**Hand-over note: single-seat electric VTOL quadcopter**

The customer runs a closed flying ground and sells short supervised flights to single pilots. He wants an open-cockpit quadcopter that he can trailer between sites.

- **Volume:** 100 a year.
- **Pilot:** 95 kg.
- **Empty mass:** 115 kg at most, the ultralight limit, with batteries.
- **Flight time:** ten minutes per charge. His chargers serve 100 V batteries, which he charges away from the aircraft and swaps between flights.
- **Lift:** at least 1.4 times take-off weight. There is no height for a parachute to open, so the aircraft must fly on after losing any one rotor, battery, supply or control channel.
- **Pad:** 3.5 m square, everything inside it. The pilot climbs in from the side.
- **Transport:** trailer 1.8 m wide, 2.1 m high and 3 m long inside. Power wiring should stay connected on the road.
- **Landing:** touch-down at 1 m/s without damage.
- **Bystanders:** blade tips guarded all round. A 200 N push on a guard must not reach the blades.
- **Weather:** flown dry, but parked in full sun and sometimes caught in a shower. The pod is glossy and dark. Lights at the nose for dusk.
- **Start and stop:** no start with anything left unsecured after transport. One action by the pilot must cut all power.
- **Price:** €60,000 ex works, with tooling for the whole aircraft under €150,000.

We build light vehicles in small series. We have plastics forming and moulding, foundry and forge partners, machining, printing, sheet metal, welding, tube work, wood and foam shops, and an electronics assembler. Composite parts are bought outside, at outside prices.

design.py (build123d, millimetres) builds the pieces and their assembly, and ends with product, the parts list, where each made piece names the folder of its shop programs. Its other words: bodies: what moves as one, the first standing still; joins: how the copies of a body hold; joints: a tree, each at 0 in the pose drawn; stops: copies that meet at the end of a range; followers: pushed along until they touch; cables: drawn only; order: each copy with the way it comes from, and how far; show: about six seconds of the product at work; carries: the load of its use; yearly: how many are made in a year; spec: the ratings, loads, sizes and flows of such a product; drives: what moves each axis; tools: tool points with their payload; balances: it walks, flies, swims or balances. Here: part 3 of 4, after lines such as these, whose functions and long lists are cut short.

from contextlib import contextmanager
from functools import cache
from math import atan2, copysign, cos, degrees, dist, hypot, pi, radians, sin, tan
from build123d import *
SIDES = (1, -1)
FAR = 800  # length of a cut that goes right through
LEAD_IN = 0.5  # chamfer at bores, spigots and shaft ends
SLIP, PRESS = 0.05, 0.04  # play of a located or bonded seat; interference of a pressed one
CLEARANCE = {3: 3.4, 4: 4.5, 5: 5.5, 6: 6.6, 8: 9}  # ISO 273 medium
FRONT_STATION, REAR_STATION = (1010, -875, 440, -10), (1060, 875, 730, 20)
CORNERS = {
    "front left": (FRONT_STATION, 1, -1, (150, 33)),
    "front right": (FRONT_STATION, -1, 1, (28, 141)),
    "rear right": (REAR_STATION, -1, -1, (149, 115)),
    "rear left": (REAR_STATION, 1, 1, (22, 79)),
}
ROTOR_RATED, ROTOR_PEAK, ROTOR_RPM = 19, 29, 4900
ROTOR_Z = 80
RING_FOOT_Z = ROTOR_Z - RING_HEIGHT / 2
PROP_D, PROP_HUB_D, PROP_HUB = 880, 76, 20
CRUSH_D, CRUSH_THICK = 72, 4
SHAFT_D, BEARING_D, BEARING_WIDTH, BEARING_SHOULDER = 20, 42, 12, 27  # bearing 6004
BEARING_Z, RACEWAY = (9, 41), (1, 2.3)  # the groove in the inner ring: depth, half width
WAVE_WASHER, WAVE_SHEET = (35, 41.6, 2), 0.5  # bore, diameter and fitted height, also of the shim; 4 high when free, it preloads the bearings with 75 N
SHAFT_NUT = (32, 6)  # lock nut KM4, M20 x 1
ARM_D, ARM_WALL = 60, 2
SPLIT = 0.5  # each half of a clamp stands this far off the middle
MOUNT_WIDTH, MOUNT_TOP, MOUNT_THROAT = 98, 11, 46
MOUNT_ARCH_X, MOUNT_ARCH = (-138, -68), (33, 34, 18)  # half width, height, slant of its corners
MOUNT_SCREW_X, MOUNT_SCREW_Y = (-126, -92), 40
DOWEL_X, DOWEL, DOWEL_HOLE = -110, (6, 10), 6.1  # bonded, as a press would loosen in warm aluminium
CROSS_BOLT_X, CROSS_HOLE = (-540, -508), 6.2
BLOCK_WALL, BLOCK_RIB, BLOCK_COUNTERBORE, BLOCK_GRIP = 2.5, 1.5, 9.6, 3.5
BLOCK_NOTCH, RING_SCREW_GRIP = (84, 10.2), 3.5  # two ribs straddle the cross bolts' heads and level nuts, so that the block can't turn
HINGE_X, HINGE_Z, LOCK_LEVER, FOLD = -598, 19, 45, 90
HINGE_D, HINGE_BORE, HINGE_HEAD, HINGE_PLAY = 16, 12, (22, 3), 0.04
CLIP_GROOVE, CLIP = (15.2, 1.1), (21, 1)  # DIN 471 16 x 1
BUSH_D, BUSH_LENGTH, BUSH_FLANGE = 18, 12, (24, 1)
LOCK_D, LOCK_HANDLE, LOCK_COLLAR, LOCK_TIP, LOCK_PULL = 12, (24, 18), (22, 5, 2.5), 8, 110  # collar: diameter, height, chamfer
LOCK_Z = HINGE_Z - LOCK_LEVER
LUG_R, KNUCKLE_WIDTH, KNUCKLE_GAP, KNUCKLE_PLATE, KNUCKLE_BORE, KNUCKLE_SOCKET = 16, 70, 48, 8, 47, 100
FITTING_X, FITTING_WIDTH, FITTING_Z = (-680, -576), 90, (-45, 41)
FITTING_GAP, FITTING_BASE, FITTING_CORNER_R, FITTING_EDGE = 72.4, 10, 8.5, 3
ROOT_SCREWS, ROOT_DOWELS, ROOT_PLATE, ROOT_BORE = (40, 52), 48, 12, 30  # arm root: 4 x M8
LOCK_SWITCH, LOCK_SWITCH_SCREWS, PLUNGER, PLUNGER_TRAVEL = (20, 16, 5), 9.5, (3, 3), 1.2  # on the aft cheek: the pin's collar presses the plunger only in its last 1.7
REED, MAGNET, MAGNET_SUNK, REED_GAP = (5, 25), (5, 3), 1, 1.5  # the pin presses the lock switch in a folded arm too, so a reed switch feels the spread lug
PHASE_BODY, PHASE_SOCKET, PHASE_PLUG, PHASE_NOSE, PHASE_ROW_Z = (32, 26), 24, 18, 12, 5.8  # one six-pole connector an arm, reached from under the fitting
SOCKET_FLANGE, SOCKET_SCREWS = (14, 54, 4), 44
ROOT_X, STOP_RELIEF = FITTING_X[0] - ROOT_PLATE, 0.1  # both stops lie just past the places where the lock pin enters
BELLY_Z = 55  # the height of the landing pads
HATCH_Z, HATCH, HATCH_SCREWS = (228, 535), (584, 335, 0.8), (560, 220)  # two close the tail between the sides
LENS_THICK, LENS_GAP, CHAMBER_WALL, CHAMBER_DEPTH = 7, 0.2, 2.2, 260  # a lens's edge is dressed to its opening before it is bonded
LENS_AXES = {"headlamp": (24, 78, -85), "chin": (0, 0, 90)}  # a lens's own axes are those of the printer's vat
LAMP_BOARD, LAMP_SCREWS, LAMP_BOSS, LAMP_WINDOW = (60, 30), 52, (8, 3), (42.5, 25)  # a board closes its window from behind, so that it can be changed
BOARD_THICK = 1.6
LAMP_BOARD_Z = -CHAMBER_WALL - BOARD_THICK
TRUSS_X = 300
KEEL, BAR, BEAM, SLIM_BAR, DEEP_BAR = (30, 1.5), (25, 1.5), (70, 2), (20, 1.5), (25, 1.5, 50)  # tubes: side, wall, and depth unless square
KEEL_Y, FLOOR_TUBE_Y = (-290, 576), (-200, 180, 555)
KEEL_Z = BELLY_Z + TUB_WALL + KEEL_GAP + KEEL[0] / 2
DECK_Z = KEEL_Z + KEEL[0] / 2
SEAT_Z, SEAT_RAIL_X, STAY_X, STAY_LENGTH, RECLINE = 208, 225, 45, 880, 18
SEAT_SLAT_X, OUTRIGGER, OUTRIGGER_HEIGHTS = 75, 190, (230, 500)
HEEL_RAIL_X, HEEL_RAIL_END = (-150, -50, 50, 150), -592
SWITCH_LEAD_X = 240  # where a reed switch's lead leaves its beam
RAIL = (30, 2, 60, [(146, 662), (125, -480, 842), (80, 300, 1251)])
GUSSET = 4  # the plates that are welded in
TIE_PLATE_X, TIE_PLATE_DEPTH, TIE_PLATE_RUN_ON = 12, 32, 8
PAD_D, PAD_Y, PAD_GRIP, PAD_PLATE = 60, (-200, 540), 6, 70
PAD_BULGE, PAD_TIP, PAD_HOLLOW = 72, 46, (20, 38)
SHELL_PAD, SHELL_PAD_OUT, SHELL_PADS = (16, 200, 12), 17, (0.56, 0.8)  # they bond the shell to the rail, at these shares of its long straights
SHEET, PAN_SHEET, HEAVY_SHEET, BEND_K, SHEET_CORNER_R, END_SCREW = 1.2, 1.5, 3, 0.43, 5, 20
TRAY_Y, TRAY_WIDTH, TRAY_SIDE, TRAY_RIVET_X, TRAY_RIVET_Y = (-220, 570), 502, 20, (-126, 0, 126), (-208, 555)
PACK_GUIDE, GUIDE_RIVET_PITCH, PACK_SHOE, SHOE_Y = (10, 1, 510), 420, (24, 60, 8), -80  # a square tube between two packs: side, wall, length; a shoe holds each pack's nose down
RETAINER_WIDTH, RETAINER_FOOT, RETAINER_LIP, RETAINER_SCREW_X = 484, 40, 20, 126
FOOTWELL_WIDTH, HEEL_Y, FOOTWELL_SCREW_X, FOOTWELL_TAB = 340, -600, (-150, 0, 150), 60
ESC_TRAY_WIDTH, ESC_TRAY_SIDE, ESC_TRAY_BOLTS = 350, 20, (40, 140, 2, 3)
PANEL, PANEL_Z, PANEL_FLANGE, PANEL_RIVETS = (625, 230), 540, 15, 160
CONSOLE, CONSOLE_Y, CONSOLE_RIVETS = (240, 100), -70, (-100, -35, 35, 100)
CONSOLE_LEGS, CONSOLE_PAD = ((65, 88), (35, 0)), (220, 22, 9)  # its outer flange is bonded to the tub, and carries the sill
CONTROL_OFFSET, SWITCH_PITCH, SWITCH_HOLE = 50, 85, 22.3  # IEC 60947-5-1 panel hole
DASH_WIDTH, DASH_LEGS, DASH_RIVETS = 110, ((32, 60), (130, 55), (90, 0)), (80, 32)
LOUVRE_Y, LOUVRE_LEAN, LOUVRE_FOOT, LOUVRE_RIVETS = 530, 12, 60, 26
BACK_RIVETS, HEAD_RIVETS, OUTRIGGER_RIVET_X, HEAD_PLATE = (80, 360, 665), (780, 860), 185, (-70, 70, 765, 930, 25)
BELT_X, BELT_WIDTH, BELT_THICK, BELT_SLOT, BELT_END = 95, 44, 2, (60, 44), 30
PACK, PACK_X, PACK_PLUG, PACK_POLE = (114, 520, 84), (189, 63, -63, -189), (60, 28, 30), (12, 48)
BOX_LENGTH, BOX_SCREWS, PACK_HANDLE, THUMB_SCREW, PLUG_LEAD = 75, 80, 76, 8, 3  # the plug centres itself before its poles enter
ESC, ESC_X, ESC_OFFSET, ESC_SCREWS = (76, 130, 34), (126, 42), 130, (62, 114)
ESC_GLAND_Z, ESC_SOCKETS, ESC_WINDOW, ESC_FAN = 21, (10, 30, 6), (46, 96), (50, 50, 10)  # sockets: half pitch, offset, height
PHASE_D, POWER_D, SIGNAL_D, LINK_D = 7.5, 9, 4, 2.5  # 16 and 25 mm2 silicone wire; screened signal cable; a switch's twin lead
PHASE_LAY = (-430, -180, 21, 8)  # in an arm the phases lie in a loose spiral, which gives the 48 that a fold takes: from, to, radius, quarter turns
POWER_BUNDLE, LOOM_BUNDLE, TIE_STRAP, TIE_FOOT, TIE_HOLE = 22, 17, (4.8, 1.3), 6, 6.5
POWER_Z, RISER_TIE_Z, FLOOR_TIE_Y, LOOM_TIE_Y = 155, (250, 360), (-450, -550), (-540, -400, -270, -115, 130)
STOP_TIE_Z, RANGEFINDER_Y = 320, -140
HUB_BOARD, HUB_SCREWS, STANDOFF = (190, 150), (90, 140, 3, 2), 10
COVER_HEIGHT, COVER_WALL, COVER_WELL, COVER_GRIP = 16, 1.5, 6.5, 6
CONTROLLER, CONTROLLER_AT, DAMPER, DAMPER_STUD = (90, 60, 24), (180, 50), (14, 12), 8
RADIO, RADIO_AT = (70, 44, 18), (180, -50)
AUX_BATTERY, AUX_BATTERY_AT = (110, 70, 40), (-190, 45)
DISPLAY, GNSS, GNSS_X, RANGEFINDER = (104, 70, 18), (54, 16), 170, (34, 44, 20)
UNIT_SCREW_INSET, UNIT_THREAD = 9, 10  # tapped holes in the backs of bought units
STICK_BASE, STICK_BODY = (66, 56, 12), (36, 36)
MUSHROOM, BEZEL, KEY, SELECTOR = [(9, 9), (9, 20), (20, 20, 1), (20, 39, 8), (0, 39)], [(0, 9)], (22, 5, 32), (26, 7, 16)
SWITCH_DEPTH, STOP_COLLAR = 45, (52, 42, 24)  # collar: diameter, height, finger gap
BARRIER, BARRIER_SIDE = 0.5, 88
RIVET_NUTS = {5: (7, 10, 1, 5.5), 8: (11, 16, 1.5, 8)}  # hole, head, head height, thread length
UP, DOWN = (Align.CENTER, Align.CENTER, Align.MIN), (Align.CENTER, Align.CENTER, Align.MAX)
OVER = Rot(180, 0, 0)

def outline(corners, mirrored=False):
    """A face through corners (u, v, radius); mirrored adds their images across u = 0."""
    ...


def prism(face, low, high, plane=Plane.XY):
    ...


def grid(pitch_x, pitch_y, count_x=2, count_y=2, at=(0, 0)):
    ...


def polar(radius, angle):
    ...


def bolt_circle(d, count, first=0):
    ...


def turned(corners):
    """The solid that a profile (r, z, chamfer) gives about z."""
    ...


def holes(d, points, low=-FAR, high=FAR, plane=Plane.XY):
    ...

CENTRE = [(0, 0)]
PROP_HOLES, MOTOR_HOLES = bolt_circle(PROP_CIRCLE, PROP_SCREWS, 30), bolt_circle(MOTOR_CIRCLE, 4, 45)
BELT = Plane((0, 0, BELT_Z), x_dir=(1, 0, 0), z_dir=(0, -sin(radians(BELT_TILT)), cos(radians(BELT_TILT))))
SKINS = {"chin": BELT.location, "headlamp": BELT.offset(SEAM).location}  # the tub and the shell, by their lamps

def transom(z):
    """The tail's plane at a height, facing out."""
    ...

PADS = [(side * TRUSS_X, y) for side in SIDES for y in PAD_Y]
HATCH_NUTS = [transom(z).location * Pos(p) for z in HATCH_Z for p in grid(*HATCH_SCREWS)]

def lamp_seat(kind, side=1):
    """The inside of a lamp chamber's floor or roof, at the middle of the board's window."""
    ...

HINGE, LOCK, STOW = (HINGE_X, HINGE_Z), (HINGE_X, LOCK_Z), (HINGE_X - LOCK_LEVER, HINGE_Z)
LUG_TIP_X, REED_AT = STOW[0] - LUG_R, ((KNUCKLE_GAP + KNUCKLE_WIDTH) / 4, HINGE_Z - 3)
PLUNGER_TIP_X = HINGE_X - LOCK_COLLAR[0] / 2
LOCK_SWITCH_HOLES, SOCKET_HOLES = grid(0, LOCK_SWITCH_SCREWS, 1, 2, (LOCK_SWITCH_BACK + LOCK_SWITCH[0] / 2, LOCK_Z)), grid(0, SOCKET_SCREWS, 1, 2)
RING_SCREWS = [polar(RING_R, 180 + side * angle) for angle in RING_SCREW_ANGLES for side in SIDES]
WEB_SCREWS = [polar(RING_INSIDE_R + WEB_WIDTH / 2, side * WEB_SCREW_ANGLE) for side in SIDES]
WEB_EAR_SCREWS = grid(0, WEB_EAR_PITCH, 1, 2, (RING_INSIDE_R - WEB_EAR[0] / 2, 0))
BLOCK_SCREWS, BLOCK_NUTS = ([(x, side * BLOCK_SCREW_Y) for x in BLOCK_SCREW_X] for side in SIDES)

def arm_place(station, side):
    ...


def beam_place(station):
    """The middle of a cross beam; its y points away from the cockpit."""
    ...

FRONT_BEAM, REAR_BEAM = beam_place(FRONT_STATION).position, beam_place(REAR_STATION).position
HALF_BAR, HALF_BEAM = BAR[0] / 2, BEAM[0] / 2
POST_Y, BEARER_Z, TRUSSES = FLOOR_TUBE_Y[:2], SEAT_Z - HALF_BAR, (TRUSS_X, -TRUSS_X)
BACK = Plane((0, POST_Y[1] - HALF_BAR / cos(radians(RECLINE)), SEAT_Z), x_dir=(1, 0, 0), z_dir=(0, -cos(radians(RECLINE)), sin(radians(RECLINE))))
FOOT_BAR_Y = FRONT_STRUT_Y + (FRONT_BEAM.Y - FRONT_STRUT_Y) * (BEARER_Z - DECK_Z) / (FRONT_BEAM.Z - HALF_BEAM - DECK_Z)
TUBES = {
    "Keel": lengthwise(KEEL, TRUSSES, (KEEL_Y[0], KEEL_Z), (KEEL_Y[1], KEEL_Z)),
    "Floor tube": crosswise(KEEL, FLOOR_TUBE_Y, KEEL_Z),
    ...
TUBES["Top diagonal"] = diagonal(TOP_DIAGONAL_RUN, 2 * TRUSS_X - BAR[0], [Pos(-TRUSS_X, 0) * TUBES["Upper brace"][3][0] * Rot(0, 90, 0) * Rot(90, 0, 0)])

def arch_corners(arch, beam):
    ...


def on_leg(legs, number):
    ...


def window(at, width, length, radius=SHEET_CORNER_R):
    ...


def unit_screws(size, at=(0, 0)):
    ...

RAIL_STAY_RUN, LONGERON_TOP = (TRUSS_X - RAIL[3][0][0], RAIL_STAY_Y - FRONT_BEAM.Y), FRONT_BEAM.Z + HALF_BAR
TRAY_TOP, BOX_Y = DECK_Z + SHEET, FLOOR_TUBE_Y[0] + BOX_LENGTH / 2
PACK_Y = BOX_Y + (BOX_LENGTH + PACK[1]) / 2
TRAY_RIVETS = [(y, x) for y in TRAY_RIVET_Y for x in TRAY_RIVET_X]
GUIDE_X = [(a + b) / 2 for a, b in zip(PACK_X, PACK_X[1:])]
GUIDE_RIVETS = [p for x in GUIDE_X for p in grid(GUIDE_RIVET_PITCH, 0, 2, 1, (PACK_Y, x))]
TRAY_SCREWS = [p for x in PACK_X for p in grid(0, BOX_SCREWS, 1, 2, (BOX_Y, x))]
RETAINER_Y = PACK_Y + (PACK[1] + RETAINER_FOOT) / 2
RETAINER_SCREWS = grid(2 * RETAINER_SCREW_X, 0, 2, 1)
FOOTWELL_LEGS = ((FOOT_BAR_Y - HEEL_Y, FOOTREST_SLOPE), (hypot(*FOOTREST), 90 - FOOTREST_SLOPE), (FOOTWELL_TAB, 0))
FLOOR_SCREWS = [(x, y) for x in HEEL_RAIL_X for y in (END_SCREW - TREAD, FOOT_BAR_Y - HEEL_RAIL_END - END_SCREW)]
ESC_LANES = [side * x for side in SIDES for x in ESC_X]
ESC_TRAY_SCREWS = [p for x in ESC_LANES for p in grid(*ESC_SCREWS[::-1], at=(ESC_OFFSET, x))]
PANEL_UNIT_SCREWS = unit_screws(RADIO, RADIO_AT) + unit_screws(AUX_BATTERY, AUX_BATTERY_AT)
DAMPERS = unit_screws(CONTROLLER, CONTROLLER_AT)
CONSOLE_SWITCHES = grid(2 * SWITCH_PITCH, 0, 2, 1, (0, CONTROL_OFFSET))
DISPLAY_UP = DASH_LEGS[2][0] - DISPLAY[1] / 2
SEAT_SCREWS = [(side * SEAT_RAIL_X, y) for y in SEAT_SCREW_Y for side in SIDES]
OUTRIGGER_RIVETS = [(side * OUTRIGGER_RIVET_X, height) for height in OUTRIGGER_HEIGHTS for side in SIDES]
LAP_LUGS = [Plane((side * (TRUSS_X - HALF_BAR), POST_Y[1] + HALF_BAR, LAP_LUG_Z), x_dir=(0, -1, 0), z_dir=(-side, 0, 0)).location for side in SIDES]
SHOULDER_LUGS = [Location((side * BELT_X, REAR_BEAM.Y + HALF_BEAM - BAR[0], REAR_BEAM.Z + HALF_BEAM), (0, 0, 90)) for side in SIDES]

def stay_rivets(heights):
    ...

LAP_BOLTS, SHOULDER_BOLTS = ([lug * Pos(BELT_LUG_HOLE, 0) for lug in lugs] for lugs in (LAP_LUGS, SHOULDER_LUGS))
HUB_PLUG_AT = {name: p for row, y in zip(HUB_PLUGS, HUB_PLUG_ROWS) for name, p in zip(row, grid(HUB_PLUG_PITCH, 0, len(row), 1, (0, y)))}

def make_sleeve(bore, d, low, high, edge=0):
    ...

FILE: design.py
def make_cable_tie(bundle):
    """Closed round a bundle that runs along y, with its barbed foot in a tube's wall."""
    (width, thick), wall, stem = TIE_STRAP, BAR[1], TIE_HOLE / 2
    with BuildPart() as tie:
        add(turned([(0, -wall - 5), (stem - 1, -wall - 5), (stem + 0.5, -wall), (stem, -wall), (stem, 0), (6, 0), (6, 1.2), (3, 1.2), (3, TIE_FOOT - 0.2), (0, TIE_FOOT - 0.2)]))
        Box(TIE_HOLE - 2 * thick, 2 * TIE_HOLE, 2 * TIE_HOLE, align=DOWN, mode=Mode.SUBTRACT)
        with Locations(Plane.XZ.location * Pos(0, TIE_FOOT + bundle / 2)):
            add(make_sleeve(bundle, bundle + 2 * thick, -width / 2, width / 2))
    return tie.part


def make_root_grommet():
    r = ROOT_BORE / 2
    return turned([(r - 1.2, -FITTING_BASE), (r - SLIP, -FITTING_BASE, LEAD_IN), (r - SLIP, 0), (r + 2, 0), (r + 2, 1.5), (r - 1.2, 1.5, 1)])


def make_tube_plug(side, wall):
    shank = side - 2 * wall + PRESS
    with BuildPart() as plug:
        add(case((side, side, 3), 2.5))
        Box(shank, shank, 10, align=DOWN)
        Box(shank - 4, shank - 4, 10, align=DOWN, mode=Mode.SUBTRACT)
    return plug.part


def make_strip(size):
    with BuildPart() as strip:
        Box(*size, align=UP)
    return strip.part


def make_shell_pad():
    """As it lies squeezed on the rail, whose axis is its y."""
    width, length, thick = SHELL_PAD
    with BuildPart() as pad:
        with Locations((SHELL_PAD_OUT, 0)):
            Box(width, length, RAIL[0] / 2 + thick, align=UP)
        holes(RAIL[0], CENTRE, plane=Plane.XZ)
    return pad.part


def raceway(radius):
    (depth, half), middle = RACEWAY, BEARING_WIDTH / 2
    return [(radius, middle + half), (radius - depth, middle + half - depth), (radius - depth, middle - half + depth), (radius, middle - half)]


def make_bearing_outer_ring():
    """Balls and seals are drawn in one with it."""
    inner, land, outer = BEARING_SHOULDER / 2 + SLIP, 18, BEARING_D / 2
    return turned([(inner, 0.3), (land, 0.3), (land, 0), (outer, 0, 0.6), (outer, BEARING_WIDTH, 0.6), (land, BEARING_WIDTH), (land, BEARING_WIDTH - 0.3), (inner, BEARING_WIDTH - 0.3), *raceway(inner)])


def make_bearing_inner_ring():
    bore, shoulder = SHAFT_D / 2, BEARING_SHOULDER / 2
    return turned([(bore, 0), (bore, BEARING_WIDTH), (shoulder, BEARING_WIDTH), *raceway(shoulder), (shoulder, 0)])


def make_wave_washer():
    bore, d, height = WAVE_WASHER
    wave = (height - WAVE_SHEET) / 2
    edges = [Edge.make_spline([(*polar(r, a), wave * (1 + cos(radians(3 * a)))) for a in range(0, 360, 10)], periodic=True) for r in (bore / 2, d / 2)]
    with BuildPart() as washer:
        extrude(Face.make_surface_from_curves(*edges), amount=WAVE_SHEET, dir=(0, 0, 1))
    return washer.part


def make_shaft_nut():
    d, height = SHAFT_NUT
    with BuildPart() as nut:
        add(turned([(SHAFT_D / 2, 0), (d / 2, 0), (d / 2, height - 1.7), (d / 2 - 3, height), (SHAFT_D / 2, height)]))
        with PolarLocations(d / 2, 4):
            Box(4, 4, 3 * height, mode=Mode.SUBTRACT)
    return nut.part


def make_bush():
    flange, thick = BUSH_FLANGE
    return turned([(HINGE_D / 2, thick - BUSH_LENGTH), (BUSH_D / 2, thick - BUSH_LENGTH, 0.3), (BUSH_D / 2, 0), (flange / 2, 0), (flange / 2, thick), (HINGE_D / 2, thick, LEAD_IN)])


def make_circlip():
    with BuildPart() as clip:
        add(make_sleeve(CLIP_GROOVE[0], CLIP[0], 0, CLIP[1]))
        with Locations((0, -HINGE_D / 2)):
            Box(3.3, HINGE_D, 3, mode=Mode.SUBTRACT)
        holes(1.7, grid(7, 0, 2, 1, (0, -8.4)))
    return clip.part


def make_lock_pin():
    """Drawn with its balls drawn in."""
    (d, height), (collar, thick, chamfer_), tip = LOCK_HANDLE, LOCK_COLLAR, -FITTING_WIDTH - LOCK_TIP
    grip = [(collar / 2, 0, chamfer_), (collar / 2, thick), (d / 2 - 5, thick + 3), (d / 2, height - 5), (d / 2, height, 1.5), (5, height), (5, height + 4, 0.6), (0, height + 4)]
    return turned([(0, tip), (LOCK_D / 2 - HINGE_PLAY, tip, 1.8), (LOCK_D / 2 - HINGE_PLAY, 0), *grip])


def make_lock_switch():
    """Its origin is the tip of the pressed plunger, which points along z."""
    (length, width, thick), (d, out) = LOCK_SWITCH, PLUNGER
    with BuildPart() as switch:
        with Locations((0, 0, -out)):
            Box(thick, width, length, align=DOWN)
        holes(d + SLIP, CENTRE, -3 * out - 1)
        holes(3.2, grid(LOCK_SWITCH_SCREWS, 0, 2, 1, (0, -out - length / 2)), plane=Plane.YZ)
    return switch.part


def make_switch_plunger():
    d, out = PLUNGER
    return turned([(0, -3 * out), (d / 2, -3 * out), (d / 2, 0, 1), (0, 0)])


def make_phase_socket():
    """Its contacts are crimped on, and pushed in once their wires are through the beam. Contacts and latch are left out."""
    with BuildPart() as socket:
        Box(*SOCKET_FLANGE, align=UP)
        add(prism(window((0, 0), *PHASE_BODY), 0, PHASE_SOCKET))
        add(prism(window((0, 0), *(size - 3.8 for size in PHASE_BODY), 3), PHASE_SOCKET - PHASE_NOSE, FAR), mode=Mode.SUBTRACT)
        with BuildSketch():
            Rectangle(FAR, ROOT_BORE + 5)
        extrude(amount=2, mode=Mode.SUBTRACT)  # it bridges the grommet
        holes(CLEARANCE[4], SOCKET_HOLES)
    return socket.part


def make_phase_plug():
    with BuildPart() as plug:
        add(case((*PHASE_BODY, PHASE_PLUG)))
        add(OVER * case((*(size - 4 for size in PHASE_BODY), PHASE_NOSE), 3))
    return plug.part


def case(size, radius=5):
    with BuildPart(mode=Mode.PRIVATE) as body:
        Box(*size, align=UP)
        fillet(body.edges().filter_by(Axis.Z), radius)
        chamfer(body.faces().sort_by(Axis.Z)[-1].edges(), 2)
    return body.part


def make_unit(size):
    """A cased unit with four M4 holes in its back."""
    with BuildPart(mode=Mode.PRIVATE) as unit:
        add(case(size))
        holes(4, unit_screws(size), 0, UNIT_THREAD)
    return unit.part


PACK_POLES = grid(PACK_PLUG[0] / 2, 0, 2, 1, (4, PACK[2] / 2))  # floating contacts, off centre as a key


def make_pack():
    with BuildPart() as pack:
        add(case(PACK))
        with Locations((0, -PACK[1] / 2, PACK[2] / 2)):
            Box(PACK_PLUG[0], 2 * PACK_PLUG[1], PACK_PLUG[2])  # blind-mate plug
        chamfer(pack.faces().sort_by(Axis.Y)[0].edges(), PLUG_LEAD)
        with Locations(*(Plane.XZ.offset(PACK[1] / 2).location * Pos(p) for p in PACK_POLES)):
            add(make_sleeve(0, PACK_POLE[0], 0, PACK_POLE[1], 1.5))
        with BuildSketch(Plane((0, PACK[1] / 2, PACK[2] / 2))):
            RectangleRounded(PACK_HANDLE, 60, 12)
            RectangleRounded(PACK_HANDLE - 14, 46, 5, mode=Mode.SUBTRACT)
        extrude(amount=6, both=True)
    return pack.part


BOX_POWER = grid(22, 0, 4, 1, (0, 30))  # terminals on the front face: x, z
BOX_SIGNAL, BOX_STOP = (0, 64), (-30, 64)


def make_contactor_box():
    front = Plane.XZ.offset(BOX_LENGTH / 2)
    with BuildPart() as box:
        add(case((PACK[0], BOX_LENGTH, PACK[2])))
        with Locations((0, BOX_LENGTH / 2, PACK[2] / 2)):
            Box(PACK_PLUG[0] + 1, 2 * PACK_PLUG[1] + 1, PACK_PLUG[2] + 1, mode=Mode.SUBTRACT)
        chamfer(box.faces().sort_by(Axis.Y)[-1].inner_wires()[0].edges(), PLUG_LEAD)
        holes(PACK_POLE[0], PACK_POLES, -BOX_LENGTH / 2, PACK_POLE[1] + 1 - BOX_LENGTH / 2, Plane.XZ)
        with BuildSketch(front):
            with Locations(*BOX_POWER, BOX_SIGNAL, BOX_STOP):
                Circle(7.5)
        extrude(amount=ESC_SOCKETS[2])
        holes(5, grid(BOX_SCREWS, 0, 2, 1), 0, UNIT_THREAD)
    return box.part


def make_motor_controller():
    """Its y points away from the beam: phases at the near end, supply and CAN sockets underneath."""
    half_pitch, offset_y, socket = ESC_SOCKETS
    with BuildPart() as esc:
        add(case(ESC))
        with Locations(*((x, 4, ESC[2]) for x, _ in grid(8, 0, 8, 1))):
            Box(5.5, ESC[1] - 30, 22, mode=Mode.SUBTRACT)  # fins
        with Locations((0, 0, ESC[2])):
            add(case(ESC_FAN) - make_sleeve(24, ESC_FAN[0] - 6, 2, ESC_FAN[2]))  # its own fan, blades left out
        with Locations(Plane.XZ.offset(ESC[1] / 2).location * Pos(0, ESC_GLAND_Z)):
            Cylinder(10.5, socket, align=UP)
        with Locations((half_pitch, offset_y), (-half_pitch, offset_y), (0, -offset_y)):
            Cylinder(7.5, socket, align=DOWN)
        holes(4, grid(*ESC_SCREWS), 0, UNIT_THREAD)
    return esc.part


def make_damper():
    r, height = DAMPER[0] / 2, DAMPER[1]
    return turned([(0, -DAMPER_STUD), (2, -DAMPER_STUD, 0.4), (2, 0), (r, 0), (r, height), (2, height), (2, height + DAMPER_STUD, 0.4), (0, height + DAMPER_STUD)])


def make_display():
    with BuildPart() as display:
        add(make_unit(DISPLAY))
        with Locations((0, 0, DISPLAY[2])):
            Box(76, 50, 2, mode=Mode.SUBTRACT)
    return display.part


def make_control_base():
    with BuildPart() as base:
        add(make_unit(STICK_BASE))
        Cylinder(STICK_BODY[0] / 2, STICK_BODY[1], align=DOWN)
    return base.part


def make_control(grip):
    """A stick or lever unit with its boot, drawn as one body in its middle position"""
    top = STICK_BASE[2]
    with BuildPart() as control:
        add(make_control_base())
        add(turned([(0, top), (22, top), (22, top + 7, 3), (16, top + 7), (16, top + 15, 3), (10, top + 15), (7, top + 28), *grip]))
    return control.part


def make_panel_switch(head, handle=None):
    """A 22 mm operator with its contact block; handle is the blade of a key or selector."""
    with BuildPart() as switch:
        add(turned([(0, -16), (11, -16), (11, 0), (15, 0), (15, 9, 1), *head]))
        with Locations((0, 0, -16)):
            Box(10, 19, SWITCH_DEPTH - 16, align=DOWN)
        if handle:
            with Locations((0, 0, 9)):
                add(case(handle, 2.2))
    return switch.part


def make_stop_button():
    """Its collar keeps a slipping hand off it in flight."""
    d, height, gap = STOP_COLLAR
    with BuildPart() as button:
        add(turned([(0, 0), (d / 2, 0), (d / 2, height, 0.5), (d / 2 - 2.5, height, 0.5), (d / 2 - 2.5, 2), (0, 2)]))
        with Locations((0, 0, height)):
            Box(gap, 2 * d, gap, align=DOWN, mode=Mode.SUBTRACT)
        add(make_panel_switch(MUSHROOM))
    return button.part


def make_landing_pad():
    """A hollow rubber spring. Its screw clamps a bonded steel base, drawn in one with the rubber."""
    (mouth, hollow), waist = (d / 2 for d in PAD_HOLLOW), -BELLY_Z / 2
    outside = [(CLEARANCE[8] / 2, 0), (PAD_D / 2, 0), (PAD_BULGE / 2, waist, 40), (PAD_TIP / 2, -BELLY_Z, 5)]
    with BuildPart() as pad:
        revolve(Plane.XZ * outline([*outside, (mouth, -BELLY_Z, 2), (hollow, waist, 30), (mouth, -PAD_GRIP), (CLEARANCE[8] / 2, -PAD_GRIP)]), Axis.Z)
    return pad.part


def make_thumb_screw():
    return turned([(0, -THUMB_SCREW), (3, -THUMB_SCREW, 0.6), (3, 0), (6, 0), (6, 10), (12, 10, 0.5), (12, 15, 0.5), (0, 15)])


# Where each copy stands, what holds it, and when it goes in
PLACES, BODIES, JOINS, ORDER = {}, {"frame": []}, [], []
JOINTS, STOPS, DRIVES, FOLLOWERS = [], [], [], []
BENCH = [ORDER]
ABOVE, BELOW = (0, 0, 1), (0, 0, -1)


def numbers(vector):
    return [round(v, 4) + 0.0 for v in vector]


def point(place, *local):
    return (place * Pos(*local)).position


def heading(place, way):
    return numbers((point(place, *way) - place.position).normalized())


def join(copies, others, how):
    others = others * len(copies) if len(others) == 1 else others
    JOINS.extend([copy, other, how] for copy, other in zip(copies, others))


def put(name, *places, way=ABOVE, travel=40, body="frame", step=None, **joins):
    """Adds copies of a piece, each coming from a way in its own axes, and gives their names."""
    known = PLACES.setdefault(name, [])
    copies = [f"{name}-{len(known) + k + 1}" for k in range(len(places))]
    known.extend(places)
    BODIES.setdefault(body, []).extend(copies)
    steps = {}
    for copy, place in zip(copies, places):
        steps.setdefault(tuple(heading(place, way)), []).append(copy)
    BENCH[-1].extend({"put": batch, **(step or {"from": list(direction), "travel": travel})} for direction, batch in steps.items())
    for how, others in joins.items():
        join(copies, others, how)
    return copies


def as_one_unit():
    """The last two copies are the parts of one bought unit, and go in together."""
    BENCH[-1][-2]["put"] += BENCH[-1].pop()["put"]


def at_each(place, points, z=0, turn=Location()):
    return [place * Pos(x, y, z) * turn for x, y in points]


@contextmanager
def group(name, way, travel, lift=None):
    BENCH.append([])
    yield
    steps = BENCH.pop()
    arrival = {"path": [numbers(lift), [travel * v for v in way]]} if lift else {"from": list(way), "travel": travel}
    BENCH[-1].extend([{"group": name, "steps": steps}, {"put": [f"@{name}"], **arrival}])


WORLD = Location()


def from_the_side(*moves):
    return {"path": [*map(list, moves), [FAR, 0, 0]]}

def weld_frame():
    """TIG-welded in a jig. Peak thrust at every corner asks about half of what the welds bear, full thrust without a pack nearly four fifths."""
    tubes = {}

    def weld_in(name, *seats, way=ABOVE):
        tubes[name] = put(name, *TUBES[name][3], step={"from": list(way), "travel": 40})
        for seat in seats:
            join(tubes[name], seat, "weld")
        return tubes[name]

    aside = (1, 0, 0)
    keels = weld_in("Keel")
    for name in ("Floor tube", "Floor diagonal"):
        weld_in(name, keels[:1], keels[1:])
    posts = weld_in("Post", keels * 2)
    longerons = weld_in("Longeron", posts[:2], posts[2:])
    for name in ("Front diagonal", "Rear diagonal"):
        weld_in(name, keels, longerons, way=aside)
    front = weld_in("Front beam", longerons[:1], longerons[1:])
    struts = weld_in("Front strut", keels, front, way=aside)
    foot_bar = weld_in("Foot bar", struts[:1], struts[1:])
    weld_in("Heel rail", foot_bar)
    struts = weld_in("Rear strut", keels)
    rear = weld_in("Rear beam", struts[:1], struts[1:])
    braces = weld_in("Upper brace", longerons, rear, way=aside)
    weld_in("Top diagonal", braces[:1], braces[1:])
    bearers = weld_in("Seat bearer", posts[::2], posts[1::2], way=(0, -1, 0))
    weld_in("Tread rail", foot_bar, bearers[:1])
    for name in ("Seat rail", "Seat slat"):
        weld_in(name, bearers[:1], bearers[1:])
    stays = weld_in("Back stay", bearers[1:])
    weld_in("Back strut", stays, rear, way=aside)
    weld_in("Outrigger", stays * 2)
    for station, side, *_ in CORNERS.values():
        put("Root plate", arm_place(station, side) * Plane.YZ.offset(ROOT_X).location, weld=front if station == FRONT_STATION else rear)
    hoop, rail = put("Roll hoop", WORLD, weld=rear), put("Arched rail", WORLD, weld=front)
    tie = put("Tie plate", *(Pos(side * TIE_PLATE_X - GUSSET / 2, *RAIL[3][-1][1:]) * Plane.YZ.location for side in SIDES), way=(0, -1, 0), weld=hoop)
    join(tie, rail, "weld")
    stay_planes = [Plane((side * RAIL[3][0][0], FRONT_BEAM.Y, LONGERON_TOP), x_dir=(side * RAIL_STAY_RUN[0], RAIL_STAY_RUN[1], 0)) for side in SIDES]
    join(put("Rail stay", *(plane.location * Plane.XZ.offset(-GUSSET / 2).location for plane in stay_planes), way=(1, 0.2, 0), weld=longerons), rail, "weld")
    put("Belt lug", *LAP_LUGS, weld=posts[2:])
    put("Belt lug", *SHOULDER_LUGS, weld=rear)
    for plug, name, end in (("Keel plug", "Keel", 1), ("Keel plug", "Keel", -1), *(("Tube plug", name, 1) for name in ("Longeron", "Back stay", "Heel rail", "Outrigger"))):
        _, length, _, places = TUBES[name]
        put(plug, *(place * Rot(0, 90 * end, 0) * Pos(0, 0, length / 2) for place in places), travel=20, step=from_the_side((0, 50, 0)) if name == "Longeron" else None, press=tubes[name])  # its ribs bend over


TRAY = Location((0, 0, DECK_Z), (0, 0, 90))
STRUT_SLOPE = atan2(REAR_BEAM.Z - HALF_BEAM - DECK_Z, REAR_BEAM.Y - FLOOR_TUBE_Y[2])
AVIONICS = Location((0, FLOOR_TUBE_Y[2] + (PANEL_Z - DECK_Z) / tan(STRUT_SLOPE), PANEL_Z), (degrees(STRUT_SLOPE), 0, 0)) * Pos(0, 0, HALF_BAR)
AFT = Rot(0, 180, 0)
HUB = AVIONICS * AFT * Pos(0, 0, STANDOFF)
CONSOLES = {side: Location((side * TRUSS_X, CONSOLE_Y, FRONT_BEAM.Z + HALF_BAR), (0, 0, side * 90)) for side in SIDES}
DASH = Pos(0, FRONT_BEAM.Y, FRONT_BEAM.Z + HALF_BEAM)
SCREEN = DASH * on_leg(DASH_LEGS, 2) * Pos(0, DISPLAY_UP)
SWITCHES = {"Key switch": (1, 0), "Lamp switch": (1, 1), "Stop button": (-1, 1), "Arming switch": (-1, 0)}  # console, hole
GLAND_Z = ESC_GLAND_Z - HALF_BEAM


def switch_place(name):
    side, hole = SWITCHES[name]
    return CONSOLES[side] * Pos(*CONSOLE_SWITCHES[hole], HEAVY_SHEET)


def fit_power():
    for side, keel in zip(SIDES, ("Keel-1", "Keel-2")):
        seats = at_each(WORLD, [(side * TRUSS_X, y) for y in PAD_Y], KEEL_Z - KEEL[0] / 2, OVER)
        put("Rivet nut M8", *seats, crimp=[keel])
        put("Pad plate", *seats, glue=[keel])
    with group("battery deck", (0, 1, 0), 900, lift=(0, 0, 4.5)):
        tray = put("Battery tray", TRAY)
        put("Clinch nut", *at_each(Pos(0, RETAINER_Y, DECK_Z), RETAINER_SCREWS, 0, OVER), press=tray)
        put("Pack guide", *at_each(TRAY, [(PACK_Y, x) for x in GUIDE_X], SHEET + PACK_GUIDE[0] / 2))
        put("Guide rivet", *at_each(TRAY, GUIDE_RIVETS, 0, OVER), travel=12)
        put("Contactor box", *(Pos(x, BOX_Y, TRAY_TOP) for x in PACK_X))
        put("Screw M5x10", *at_each(TRAY, TRAY_SCREWS, 0, OVER))
    put("Rivet", *at_each(TRAY, TRAY_RIVETS, SHEET), travel=12)
    put("Rangefinder", Pos(0, RANGEFINDER_Y, DECK_Z) * OVER, glue=tray)
    for station, name in ((FRONT_STATION, "Front"), (REAR_STATION, "Rear")):
        beam = beam_place(station)
        put("Phase grommet", *(beam * Pos(x, HALF_BEAM, GLAND_Z) * Rot(-90, 0, 0) for x in ESC_LANES), travel=10, snap=[f"{name} beam-1"])
        put("Signal grommet", *(Pos(beam.position) * Pos(side * SWITCH_LEAD_X, HALF_BEAM, GLAND_Z) * Rot(-90, 0, 0) for side in SIDES), travel=10, snap=[f"{name} beam-1"])
        under = beam * Plane((0, 0, -HALF_BEAM), x_dir=(0, 1, 0), z_dir=BELOW).location
        put("Flush nut", *at_each(under, grid(*ESC_TRAY_BOLTS)), crimp=[f"{name} beam-1"])
        with group(f"{name.lower()} controllers", BELOW, 60):
            put("Controller tray", under)
            put("Motor controller", *(beam * Pos(x, ESC_OFFSET, -HALF_BEAM) for x in ESC_LANES))
            put("Screw M4x10", *at_each(under, ESC_TRAY_SCREWS, SHEET))
        put("Hatch screw", *at_each(under, grid(*ESC_TRAY_BOLTS), SHEET), travel=20)


POWER_X, LOOM_X = TRUSS_X - HALF_BAR - TIE_FOOT - POWER_BUNDLE / 2, TRUSS_X + HALF_BAR + TIE_FOOT + LOOM_BUNDLE / 2


def truss_y(name, z):
    """Where an upright or slanting tube passes a height."""
    tube = Plane(TUBES[name][3][0])
    return tube.origin.Y + (z - tube.origin.Z) * tube.x_dir.Y / tube.x_dir.Z


def fit_ties():
    """Power runs inside each truss and under the heel rails; the signal looms run outside the longerons."""
    for k, side in enumerate(SIDES, 1):
        power = [(f"Post-{k + 2 * j}", y, POWER_Z, 0) for j, y in enumerate(POST_Y)]
        power += [(f"{name}-{k}", truss_y(name, POWER_Z), POWER_Z, 0) for name in ("Front diagonal", "Rear diagonal")]
        power += [(f"Rear strut-{k}", truss_y("Rear strut", z), z, degrees(STRUT_SLOPE)) for z in RISER_TIE_Z]
        loom = [*((f"Longeron-{k}", y, FRONT_BEAM.Z, 0) for y in LOOM_TIE_Y), (f"Rear strut-{k}", truss_y("Rear strut", FRONT_BEAM.Z), FRONT_BEAM.Z, 0)]
        for name, out, seats in (("Power tie", -side, power), ("Loom tie", side, loom)):
            places = [Plane((side * TRUSS_X + out * HALF_BAR, y, z), x_dir=(0, *polar(1, slope + 90)), z_dir=(out, 0, 0)).location for _, y, z, slope in seats]
            put(name, *places, travel=10, snap=[tube for tube, *_ in seats])
        put("Power tie", *at_each(WORLD, [(HEEL_RAIL_X[k], y) for y in FLOOR_TIE_Y], SEAT_Z - BAR[0], OVER), travel=10, snap=[f"Heel rail-{k + 1}"])
    put("Loom tie", Plane.YZ.offset(HALF_BAR - TRUSS_X).location * Pos(POST_Y[0], STOP_TIE_Z), travel=10, snap=["Post-2"])  # for the stop button's leads


def fit_avionics():
    with group("avionics", (1, 0, 0), FAR, lift=Plane(AVIONICS).z_dir * 44):
        put("Avionics panel", AVIONICS)
        put("Standoff", *at_each(AVIONICS, grid(*HUB_SCREWS), 0, AFT))
        put("Screw M3x6", *at_each(AVIONICS, grid(*HUB_SCREWS), SHEET))
        put("Hub board", HUB)
        put("Hub cover", HUB)
        put("Screw M3x12", *at_each(HUB, grid(*HUB_SCREWS), BOARD_THICK + COVER_GRIP))
        put("Auxiliary battery", AVIONICS * Pos(AUX_BATTERY_AT) * AFT)
        put("Radio", AVIONICS * Pos(RADIO_AT) * AFT)
        put("Screw M4x10", *at_each(AVIONICS, PANEL_UNIT_SCREWS, SHEET))
        with group("flight controller", heading(AVIONICS, BELOW), 40):
            put("Flight controller", AVIONICS * Pos(*CONTROLLER_AT, -DAMPER[1]) * AFT)
            put("Damper", *at_each(AVIONICS, DAMPERS, 0, AFT), way=BELOW)
        put("Nut M4", *at_each(AVIONICS, DAMPERS, SHEET))
    put("Rivet", *at_each(AVIONICS, grid(2 * TRUSS_X, PANEL_RIVETS), SHEET), travel=12)
    put("Satellite receiver", *(Pos(side * GNSS_X, REAR_BEAM.Y, REAR_BEAM.Z + HALF_BEAM) for side in SIDES), glue=["Rear beam-1"])


def fit_cockpit():
    floor = Location((0, FOOT_BAR_Y, SEAT_Z), (0, 0, 180))
    level, upright = at_each(floor, FLOOR_SCREWS), at_each(floor * on_leg(FOOTWELL_LEGS, 2), [(x, HALF_BEAM) for x in FOOTWELL_SCREW_X])
    put("Flush nut", *level, crimp=[f"{rail} rail-{len(HEEL_RAIL_X) - k}" for k in range(len(HEEL_RAIL_X)) for rail in ("Tread", "Heel")])
    put("Flush nut", *upright, crimp=["Front beam-1"])
    put("Footwell", floor, step=from_the_side((0, 180, 20), (0, 0, 245)))
    put("Hatch screw", *(nut * Pos(0, 0, SHEET) for nut in level), travel=20)
    put("Hatch screw", *(nut * Pos(0, 0, SHEET) for nut in upright), step=from_the_side((0, 300, 0), (0, 0, 60)))
    louvre = Location((0, LOUVRE_Y + LOUVRE_FOOT / 2, REAR_BEAM.Z + HALF_BAR), (0, 0, 180))
    put("Louvre panel", louvre, step=from_the_side((0, 0, 12)))
    put("Rivet", *at_each(louvre, grid(2 * STAY_X, LOUVRE_RIVETS), SHEET), travel=12)


def fit_controls():
    put("Display bracket", DASH)
    put("Dash rivet", *at_each(DASH, grid(*DASH_RIVETS), HEAVY_SHEET), travel=12)
    put("Display", SCREEN * AFT)
    put("Screw M4x10", *at_each(SCREEN, unit_screws(DISPLAY), HEAVY_SHEET), travel=15)
    for side, control in ((1, "Climb lever"), (-1, "Control stick")):
        with group(f"{control.lower()} console", ABOVE, 80):
            console = put("Console", CONSOLES[side])
            put("Console pad", CONSOLES[side] * Rot(0, 0, 180) * on_leg(CONSOLE_LEGS, 1) * Pos(0, CONSOLE_LEGS[1][0] - CONSOLE_PAD[1] / 2 - 2) * OVER, glue=console)
            put(control, CONSOLES[side] * Pos(0, CONTROL_OFFSET, HEAVY_SHEET))
            put("Screw M4x10", *at_each(CONSOLES[side], unit_screws(STICK_BASE, (0, CONTROL_OFFSET)), 0, OVER))
            for name in (name for name, (hand, _) in SWITCHES.items() if hand == side):
                put(name, switch_place(name), travel=50)
                put("Switch nut", switch_place(name) * Pos(0, 0, -HEAVY_SHEET) * OVER, travel=50)
        put("Console rivet", *at_each(CONSOLES[side], [(x, 0) for x in CONSOLE_RIVETS], HEAVY_SHEET), travel=12)


def fit_seat():
    middle, roof = (POST_Y[0] + PACK_Y + PACK[1] / 2) / 2, SEAT_Z - BAR[0] - BARRIER
    barrier = put("Fire barrier", Pos(0, middle, roof), way=(0, 1, 0), travel=700, glue=["Seat bearer-1"])
    join(barrier, ["Seat bearer-2"], "glue")
    walls = [Plane((side * TRAY_WIDTH / 2, middle, roof - BARRIER_SIDE / 2), x_dir=ABOVE, z_dir=(side, 0, 0)).location for side in SIDES]
    put("Barrier side", *walls, step={"from": [0, 1, 0], "travel": 700}, glue=["Battery tray-1"])
    shoes = [(side * x, SHOE_Y) for x in (SEAT_SLAT_X, SEAT_RAIL_X) for side in SIDES]
    put("Pack shoe", *at_each(WORLD, shoes, roof, OVER), step={"path": [[0, 0, -20], [0, FAR, 0]]}, glue=barrier)
    put("Rivet nut M8", *at_each(WORLD, SEAT_SCREWS, SEAT_Z), crimp=["Seat rail-1", "Seat rail-2"] * 2)
    pan, top = put("Seat pan", Pos(0, 0, SEAT_Z), step=from_the_side((0, 0, 280))), SEAT_Z + PAN_SHEET
    put("Seat washer", *at_each(WORLD, SEAT_SCREWS, top))
    put("Seat screw", *at_each(WORLD, SEAT_SCREWS, top + BELT_THICK))
    back = put("Seat back", BACK.location, step=from_the_side((0, -80, 0), (0, 0, 260)))
    head = put("Head plate", BACK.location, step=from_the_side((0, -10, 0)))
    put("Rivet", *at_each(BACK.location, stay_rivets(BACK_RIVETS + HEAD_RIVETS) + OUTRIGGER_RIVETS, SHEET), travel=12)
    for name in ("Back cushion", "Left bolster", "Right bolster"):
        put(name, BACK.offset(SHEET).location, travel=60, glue=back)
    join(["Back cushion-1"], head, "glue")
    put("Seat cushion", Pos(0, 0, top), way=(0, -1, 1), glue=pan)
    put("Harness", WORLD, step={"in_place": "threaded"})
    on_belt = Pos(0, 0, GUSSET + BELT_THICK)
    put("Seat screw", *(bolt * OVER for bolt in LAP_BOLTS), *(bolt * on_belt for bolt in SHOULDER_BOLTS))
    put("Nut M8", *(bolt * on_belt for bolt in LAP_BOLTS), *(bolt * OVER for bolt in SHOULDER_BOLTS), travel=20)


def fit_roots():
    for corner, (station, side, *_) in CORNERS.items():
        arm, number = arm_place(station, side), list(CORNERS).index(corner) + 1
        along = arm * Plane.YZ.location
        put("Dowel", *at_each(along, grid(ROOT_DOWELS, 0, 2, 1), FITTING_X[0] - DOWEL[1] / 2), glue=[f"Root plate-{number}"])
        with group(f"{corner} root", heading(along, ABOVE), 40):
            put("Root fitting", arm)
            put("Reed switch", along * Pos(*REED_AT, LUG_TIP_X - REED_GAP), way=BELOW)
            put("Root grommet", along * Pos(0, 0, FITTING_X[0] + FITTING_BASE), travel=110, glue=[f"Root fitting-{number}"])
        put("Root screw", *at_each(along, grid(*ROOT_SCREWS), FITTING_X[0] + FITTING_BASE), travel=120)
        base = along * Pos(0, 0, FITTING_X[0] + FITTING_BASE)
        put("Phase socket", base, travel=110)
        put("Screw M4x10", *at_each(base, SOCKET_HOLES, SOCKET_FLANGE[2]), travel=110)
        put("Phase plug", base * Pos(0, 0, PHASE_SOCKET), travel=90)


def fit_lock_switches():
    for corner, (station, side, *_) in CORNERS.items():
        arm = arm_place(station, side)
        put("Lock switch", arm * Plane.YZ.location * Pos(side * (FITTING_WIDTH + LOCK_SWITCH[2]) / 2, LOCK_Z, PLUNGER_TIP_X))
        put("Switch plunger", PLACES["Lock switch"][-1], body=f"{corner} plunger")
        as_one_unit()
        put("Screw M3x12", *(arm * Pos(x, side * (FITTING_WIDTH / 2 + LOCK_SWITCH[2]), z) * Rot(-90 * side, 0, 0) for x, z in LOCK_SWITCH_HOLES), travel=15)


def fit_lamps(kind, board_name, skin_copy, inward):
    for side, hand in zip(SIDES, ("Left", "Right")):
        a, b, c = LENS_AXES[kind]
        put(f"{hand} {kind} lens", SKINS[kind] * Rot(a, side * b, side * c), step={"from": heading(BELT.location * OVER, inward), "travel": 60}, glue=skin_copy)
        seat, screws = SKINS[kind] * lamp_seat(kind, side).location, grid(LAMP_SCREWS, 0, 2, 1)
        with group(f"{hand.lower()} {kind} unit", heading(BELT.location, inward), 450):
            housing = put(f"{hand} {kind} housing", SKINS[kind], glue=skin_copy)
            put("Insert M3", *at_each(seat, screws, -CHAMBER_WALL, OVER), travel=10, press=housing)  # melted in
            put(board_name, seat * Pos(0, 0, LAMP_BOARD_Z), way=BELOW, travel=10)
            put("Screw M3x6", *at_each(seat, screws, LAMP_BOARD_Z, OVER), travel=10)


def fit_skins():
    tapes = put("Keel tape", *(Pos(x, sum(PAD_Y) / 2, KEEL_Z - KEEL[0] / 2) * OVER for x in TRUSSES), glue=["Keel-1", "Keel-2"])
    with group("tub", BELOW, 700):
        nose, sides = put("Tub nose", BELT.location), []
        fit_lamps("chin", "Chin lamp board", nose, ABOVE)
        for side, hand in zip(SIDES, ("Left", "Right")):
            sides += put(f"{hand} tub side", BELT.location, way=(0, 1, 0), glue=nose)
            join(put(f"{hand} joint tape", BELT.location, way=(-side, 0, 1), travel=100, glue=nose), sides[-1:], "glue")
            put("Hatch nut", *(nut for nut in HATCH_NUTS if nut.position.X * side > 0), crimp=sides[-1:])
    join(tapes + ["Console pad-1", "Console pad-2"], sides * 2, "glue")
    put("Pad spacer", *at_each(WORLD, PADS, BELLY_Z), way=BELOW)
    put("Landing pad", *at_each(WORLD, PADS, BELLY_Z), way=BELOW)
    put("Pad screw", *at_each(WORLD, PADS, BELLY_Z - PAD_GRIP, OVER))
    rims = {"Nose": nose, "Left": nose + sides[:1], "Right": nose + sides[1:], "Tail": sides}
    seats = [copy for run in rims for copy in put(f"{run} seam strip", BELT.location)]
    for strip, panels in zip(seats, rims.values()):
        join(panels, [strip], "glue")
    corners = arch_corners(RAIL, FRONT_BEAM)
    for low, high in (corners[2:4], corners[::-1][2:4]):
        along, across = high - low, (high - low).cross(Vector(ABOVE))
        seats += put("Shell pad", *(Plane(low + along * share, x_dir=across * low.X, z_dir=across.cross(along)).location for share in SHELL_PADS), glue=["Arched rail-1"])
    with group("shell", heading(BELT.location, ABOVE), 700):
        shell = put("Upper shell", SKINS["headlamp"])
        fit_lamps("headlamp", "Headlamp board", shell, BELOW)
    join(seats, shell, "glue")
    fit_lock_switches()
    for side, hand in zip(SIDES, ("Left", "Right")):
        put(f"{hand} cuff", arm_place(REAR_STATION, side), way=(1, 0, 0), travel=180, glue=["Upper shell-1"])


def build_motor(half, arm, rotor, mount_joins):
    """One motor on its half of the clamp; gives its stator and magnet ring.
    The bearing nearer the ground takes the thrust, bonded against a shim; the other floats on a wave washer."""
    carrier = put("Stator carrier", half, body=arm)
    stator = put("Stator", half, body=arm, glue=carrier)
    inner_rings = []
    for z, way, behind in zip(BEARING_Z, (BELOW, ABOVE), (BEARING_WIDTH, -WAVE_WASHER[2])):
        fixed = heading(half, way)[2] < 0
        put("Bearing shim" if fixed else "Wave washer", half * Pos(0, 0, z + behind), way=way, body=arm)
        put("Bearing outer ring", half * Pos(0, 0, z), way=way, body=arm, glue=carrier if fixed else [])
        inner_rings += put("Bearing inner ring", half * Pos(0, 0, z), way=way, body=rotor)
        as_one_unit()
        if way == BELOW:
            put("Bearing spacer", half, body=rotor)
    with group(rotor, heading(half, ABOVE), 70):
        bell = put("Rotor bell", half * mount_joins, body=rotor)
        magnets = put("Magnet ring", half, way=BELOW, body=rotor, glue=bell)
        join(inner_rings, put("Rotor shaft", half, travel=80, body=rotor, press=bell), "press")  # k5 in a sharp-edged ring, drawn size for size
    put("Shaft nut", half * Pos(0, 0, BEARING_Z[0] - SHAFT_NUT[1]), way=BELOW, body=rotor)
    mount = put("Motor mount", half, way=BELOW, body=arm)
    put("Motor screw", *at_each(half, MOTOR_HOLES, SPLIT, OVER), body=arm)
    put("Dowel", half * Pos(DOWEL_X, 0, MOUNT_ARCH[1] - DOWEL[1]), body=arm, glue=mount)
    return stator + magnets, mount


def fit_arm(corner):
    station, side, upper_hand, blade_angles = CORNERS[corner]
    place, arm, number = arm_place(station, side), f"{corner} arm", list(CORNERS).index(corner) + 1
    across = place * Rot(-90 * side, 0, 0)  # its z points aft

    def crossing(x, z, aft):
        return across * Pos(x, -side * z, aft)

    halves = {"upper": place, "lower": place * OVER}
    with group(arm, heading(place, (1, 0, 0)), 120):
        knuckle = put("Knuckle", place, body=arm)
        put("Hinge bush", crossing(*HINGE, KNUCKLE_WIDTH / 2), crossing(*HINGE, -KNUCKLE_WIDTH / 2) * OVER, body=arm, press=knuckle)  # sold oversize, drawn as fitted
        put("Lug magnet", place * Plane.YZ.location * Pos(*REED_AT, LUG_TIP_X + MAGNET_SUNK), way=BELOW, travel=10, body=arm, glue=knuckle)
        put("Cable guide", place, way=(-1, 0, 0), travel=100, body=arm, glue=knuckle)
        tube = put("Arm tube", place, way=(1, 0, 0), travel=110, body=arm, glue=knuckle)
        put("Cross bolt", *(crossing(x, 0, ARM_D / 2) for x in CROSS_BOLT_X), travel=80, body=arm)
        put("Cross nut", *(crossing(x, 0, -ARM_D / 2) * OVER for x in CROSS_BOLT_X), body=arm)
        for (level, half), turn, angle in zip(halves.items(), SIDES, blade_angles):
            rotor = f"{corner} {level} rotor"
            with group(f"{corner} {level} motor", heading(half, ABOVE), 60):
                drive, mount = build_motor(half, arm, rotor, Rot(0, 0, turn * (angle - place.orientation.Z)))
            join(mount, tube, "clamp")
            JOINTS.append({"name": rotor, "type": "hinge", "on": arm, "moves": rotor, "at": numbers(point(half, 0, 0, ROTOR_Z)), "axis": [0, 0, turn * upper_hand]})
            DRIVES.append({"joint": rotor, "by": drive, "rated": ROTOR_RATED, "peak": ROTOR_PEAK, "speed": 6 * ROTOR_RPM, "brake": False})
        for half in halves.values():
            put("Clamp screw", *at_each(half, [(x, MOUNT_SCREW_Y) for x in MOUNT_SCREW_X], MOUNT_TOP), body=arm)
        for level, half in halves.items():
            with group(f"{corner} {level} guard", heading(half, ABOVE), 80):
                ring = put("Guard ring", half * Pos(0, 0, ROTOR_Z), body=arm)
                put("Ring nut", *at_each(half, RING_SCREWS + WEB_SCREWS, RING_FOOT_Z, OVER), body=arm, crimp=ring)
                put("Ring block", half, way=BELOW, body=arm, clamp=tube)
                put("Ring web", half, way=BELOW, body=arm)
                put("Screw M5x16", *at_each(half, RING_SCREWS + WEB_SCREWS, RING_FOOT_Z - RING_SCREW_GRIP, OVER), travel=70, body=arm)
                put("Nut M5", *at_each(half, BLOCK_NUTS, SPLIT + BLOCK_GRIP), travel=60, body=arm)
        for half in halves.values():
            put("Screw M5x16", *at_each(half, BLOCK_SCREWS, SPLIT + BLOCK_GRIP), travel=70, body=arm)
        put("Screw M5x16", *at_each(place, WEB_EAR_SCREWS, BLOCK_GRIP), body=arm)
        put("Nut M5", *at_each(place * OVER, WEB_EAR_SCREWS, BLOCK_GRIP), body=arm)
    hinge_pin = put("Hinge pin", crossing(*HINGE, FITTING_WIDTH / 2), travel=100)
    put("Circlip", crossing(*HINGE, -FITTING_WIDTH / 2 - 0.25) * OVER, travel=10, snap=hinge_pin)
    lock, fold, plunger, fitting = f"{corner} lock", f"{corner} fold", f"{corner} plunger", f"Root fitting-{number}"
    pin = put("Lock pin", crossing(*LOCK, FITTING_WIDTH / 2), travel=LOCK_PULL, body=f"{corner} pin")
    JOINTS[-2:-2] = [
        {"name": lock, "type": "slide", "on": "frame", "moves": f"{corner} pin", "at": numbers(crossing(*LOCK, 0).position), "axis": heading(across, ABOVE), "range": [0, LOCK_PULL], "comes_out": True},
        {"name": fold, "type": "hinge", "on": "frame", "moves": arm, "at": numbers(crossing(*HINGE, 0).position), "axis": heading(place, (0, -1, 0)), "range": [0, FOLD],
         "after": {lock: LOCK_PULL}, "holds_by": pin + knuckle},  # pinned at both ends; between them a hand carries the arm
        {"name": plunger, "type": "slide", "on": "frame", "moves": plunger, "at": numbers(PLACES["Lock switch"][number - 1].position), "axis": heading(place, (1, 0, 0)), "range": [0, PLUNGER_TRAVEL]},
    ]
    FOLLOWERS.append({"joint": plunger, "between": [f"Switch plunger-{number}", *pin], "toward": 1})
    STOPS.extend([{"joint": lock, "at": 0, "between": [*pin, fitting]}, *({"joint": fold, "at": angle, "between": [*knuckle, fitting]} for angle in (0, FOLD))])


def fit_packs():
    put("Battery pack", *(Pos(x, PACK_Y, TRAY_TOP) for x in PACK_X), way=(0, 1, 0), travel=900)
    retainer = Location((0, RETAINER_Y, TRAY_TOP), (0, 0, 180))
    with group("retainer", (0, 1, 0.05), 400):
        plate = put("Pack retainer", retainer)
        put("Retainer strip", retainer * Pos(0, (RETAINER_FOOT + RETAINER_LIP) / 2, PACK[2]), way=BELOW, glue=plate)
    put("Thumb screw", *at_each(retainer, RETAINER_SCREWS, SHEET), travel=20)
    proud = RIVET_NUTS[5][2]
    put("Hatch", *(transom(z).offset(proud).location for z in HATCH_Z))
    put("Hatch screw", *(nut * Pos(0, 0, proud + HATCH[2]) for nut in HATCH_NUTS))


PROPELLERS = {("upper", 1): "Anticlockwise propeller", ("upper", -1): "Clockwise propeller", ("lower", 1): "Lower anticlockwise propeller", ("lower", -1): "Lower clockwise propeller"}


def fit_propellers():
    for corner, (station, side, upper_hand, blade_angles) in CORNERS.items():
        for level, turn, angle in zip(("upper", "lower"), SIDES, blade_angles):
            rotor, hub = f"{corner} {level} rotor", Location(point(arm_place(station, side), 0, 0, turn * ROTOR_Z), (0, 0, angle))
            put(PROPELLERS[level, turn * upper_hand], hub, way=(0, 0, turn), travel=60, body=rotor)
            face = hub * Rot(90 - 90 * turn, 0, 0) * Pos(0, 0, PROP_HUB / 2)
            put("Crush plate", face, body=rotor)
            put("Propeller screw", *at_each(face, PROP_HOLES, CRUSH_THICK), body=rotor)


weld_frame()
fit_power()
fit_avionics()
fit_cockpit()
fit_seat()
fit_controls()
fit_ties()
fit_roots()
fit_skins()
for corner_name in CORNERS:
    fit_arm(corner_name)
fit_packs()
fit_propellers()


# Cables
CABLES = []
LOOM_LANES = {side: [(side * (LOOM_X + dx), FRONT_BEAM.Z + dz) for dx, dz in bolt_circle(1.18 * SIGNAL_D, 3, 20) + bolt_circle(LOOM_BUNDLE - SIGNAL_D, 9)] for side in SIDES}
POWER_LANES = bolt_circle(POWER_BUNDLE - POWER_D, 4, 45)
BOX_FRONT = BOX_Y - BOX_LENGTH / 2 - ESC_SOCKETS[2]
NOSE_RUN_Z, DASH_RUN_Z = FRONT_BEAM.Z - HALF_BEAM - 30, FRONT_BEAM.Z + HALF_BEAM + 15


def cable(d, finish, corners, body="frame"):
    """Straight runs between corners, with bends of 3.3 diameters' radius."""
    points = [Vector(p) for p in corners]
    ways = [(b - a).normalized() for a, b in zip(points, points[1:])]
    through = []
    for k, (p, into, out) in enumerate(zip(points, ways[:1] + ways, ways + ways[-1:])):
        setback = d * max(3.3 * tan(radians(into.get_angle(out)) / 2), 1)
        ends = [(p - into * setback, into), (p + out * setback, out)] if 0 < k < len(ways) else [(p, out)]
        through += [[body, numbers(q), numbers(way)] for q, way in ends]
    CABLES.append({"d": d, "finish": f"{finish} rubber", "through": through})


def fold_cable(arm, place, plug, *corners):
    """A phase that leaves its plug in the fitting and goes on in the arm."""
    cable(PHASE_D, "orange", [point(place, *p) for p in corners], arm)
    CABLES[-1]["through"].insert(0, ["frame", numbers(point(place, *plug)), heading(place, (1, 0, 0))])


def signal(plug, *corners, d=SIGNAL_D):
    x, y = HUB_PLUG_AT[plug]
    cable(d, "grey", [point(HUB, x, y, BOARD_THICK), point(HUB, x, y, 55 + y / 6), *corners])


def along_longeron(side, y):
    """The next free lane of the loom outside a longeron, forward to y."""
    x, z = LOOM_LANES[side].pop()
    return [(x, REAR_BEAM.Y + 25, z), (x, y, z)], x


def under_longeron(side, y, z):
    run, x = along_longeron(side, y)
    return [*run, (x, y, z)]


def spiral(angle):
    start, end, radius, steps = PHASE_LAY
    return [(start + (end - start) * k / steps, *polar(radius, angle + 90 * k)) for k in range(steps + 1)]
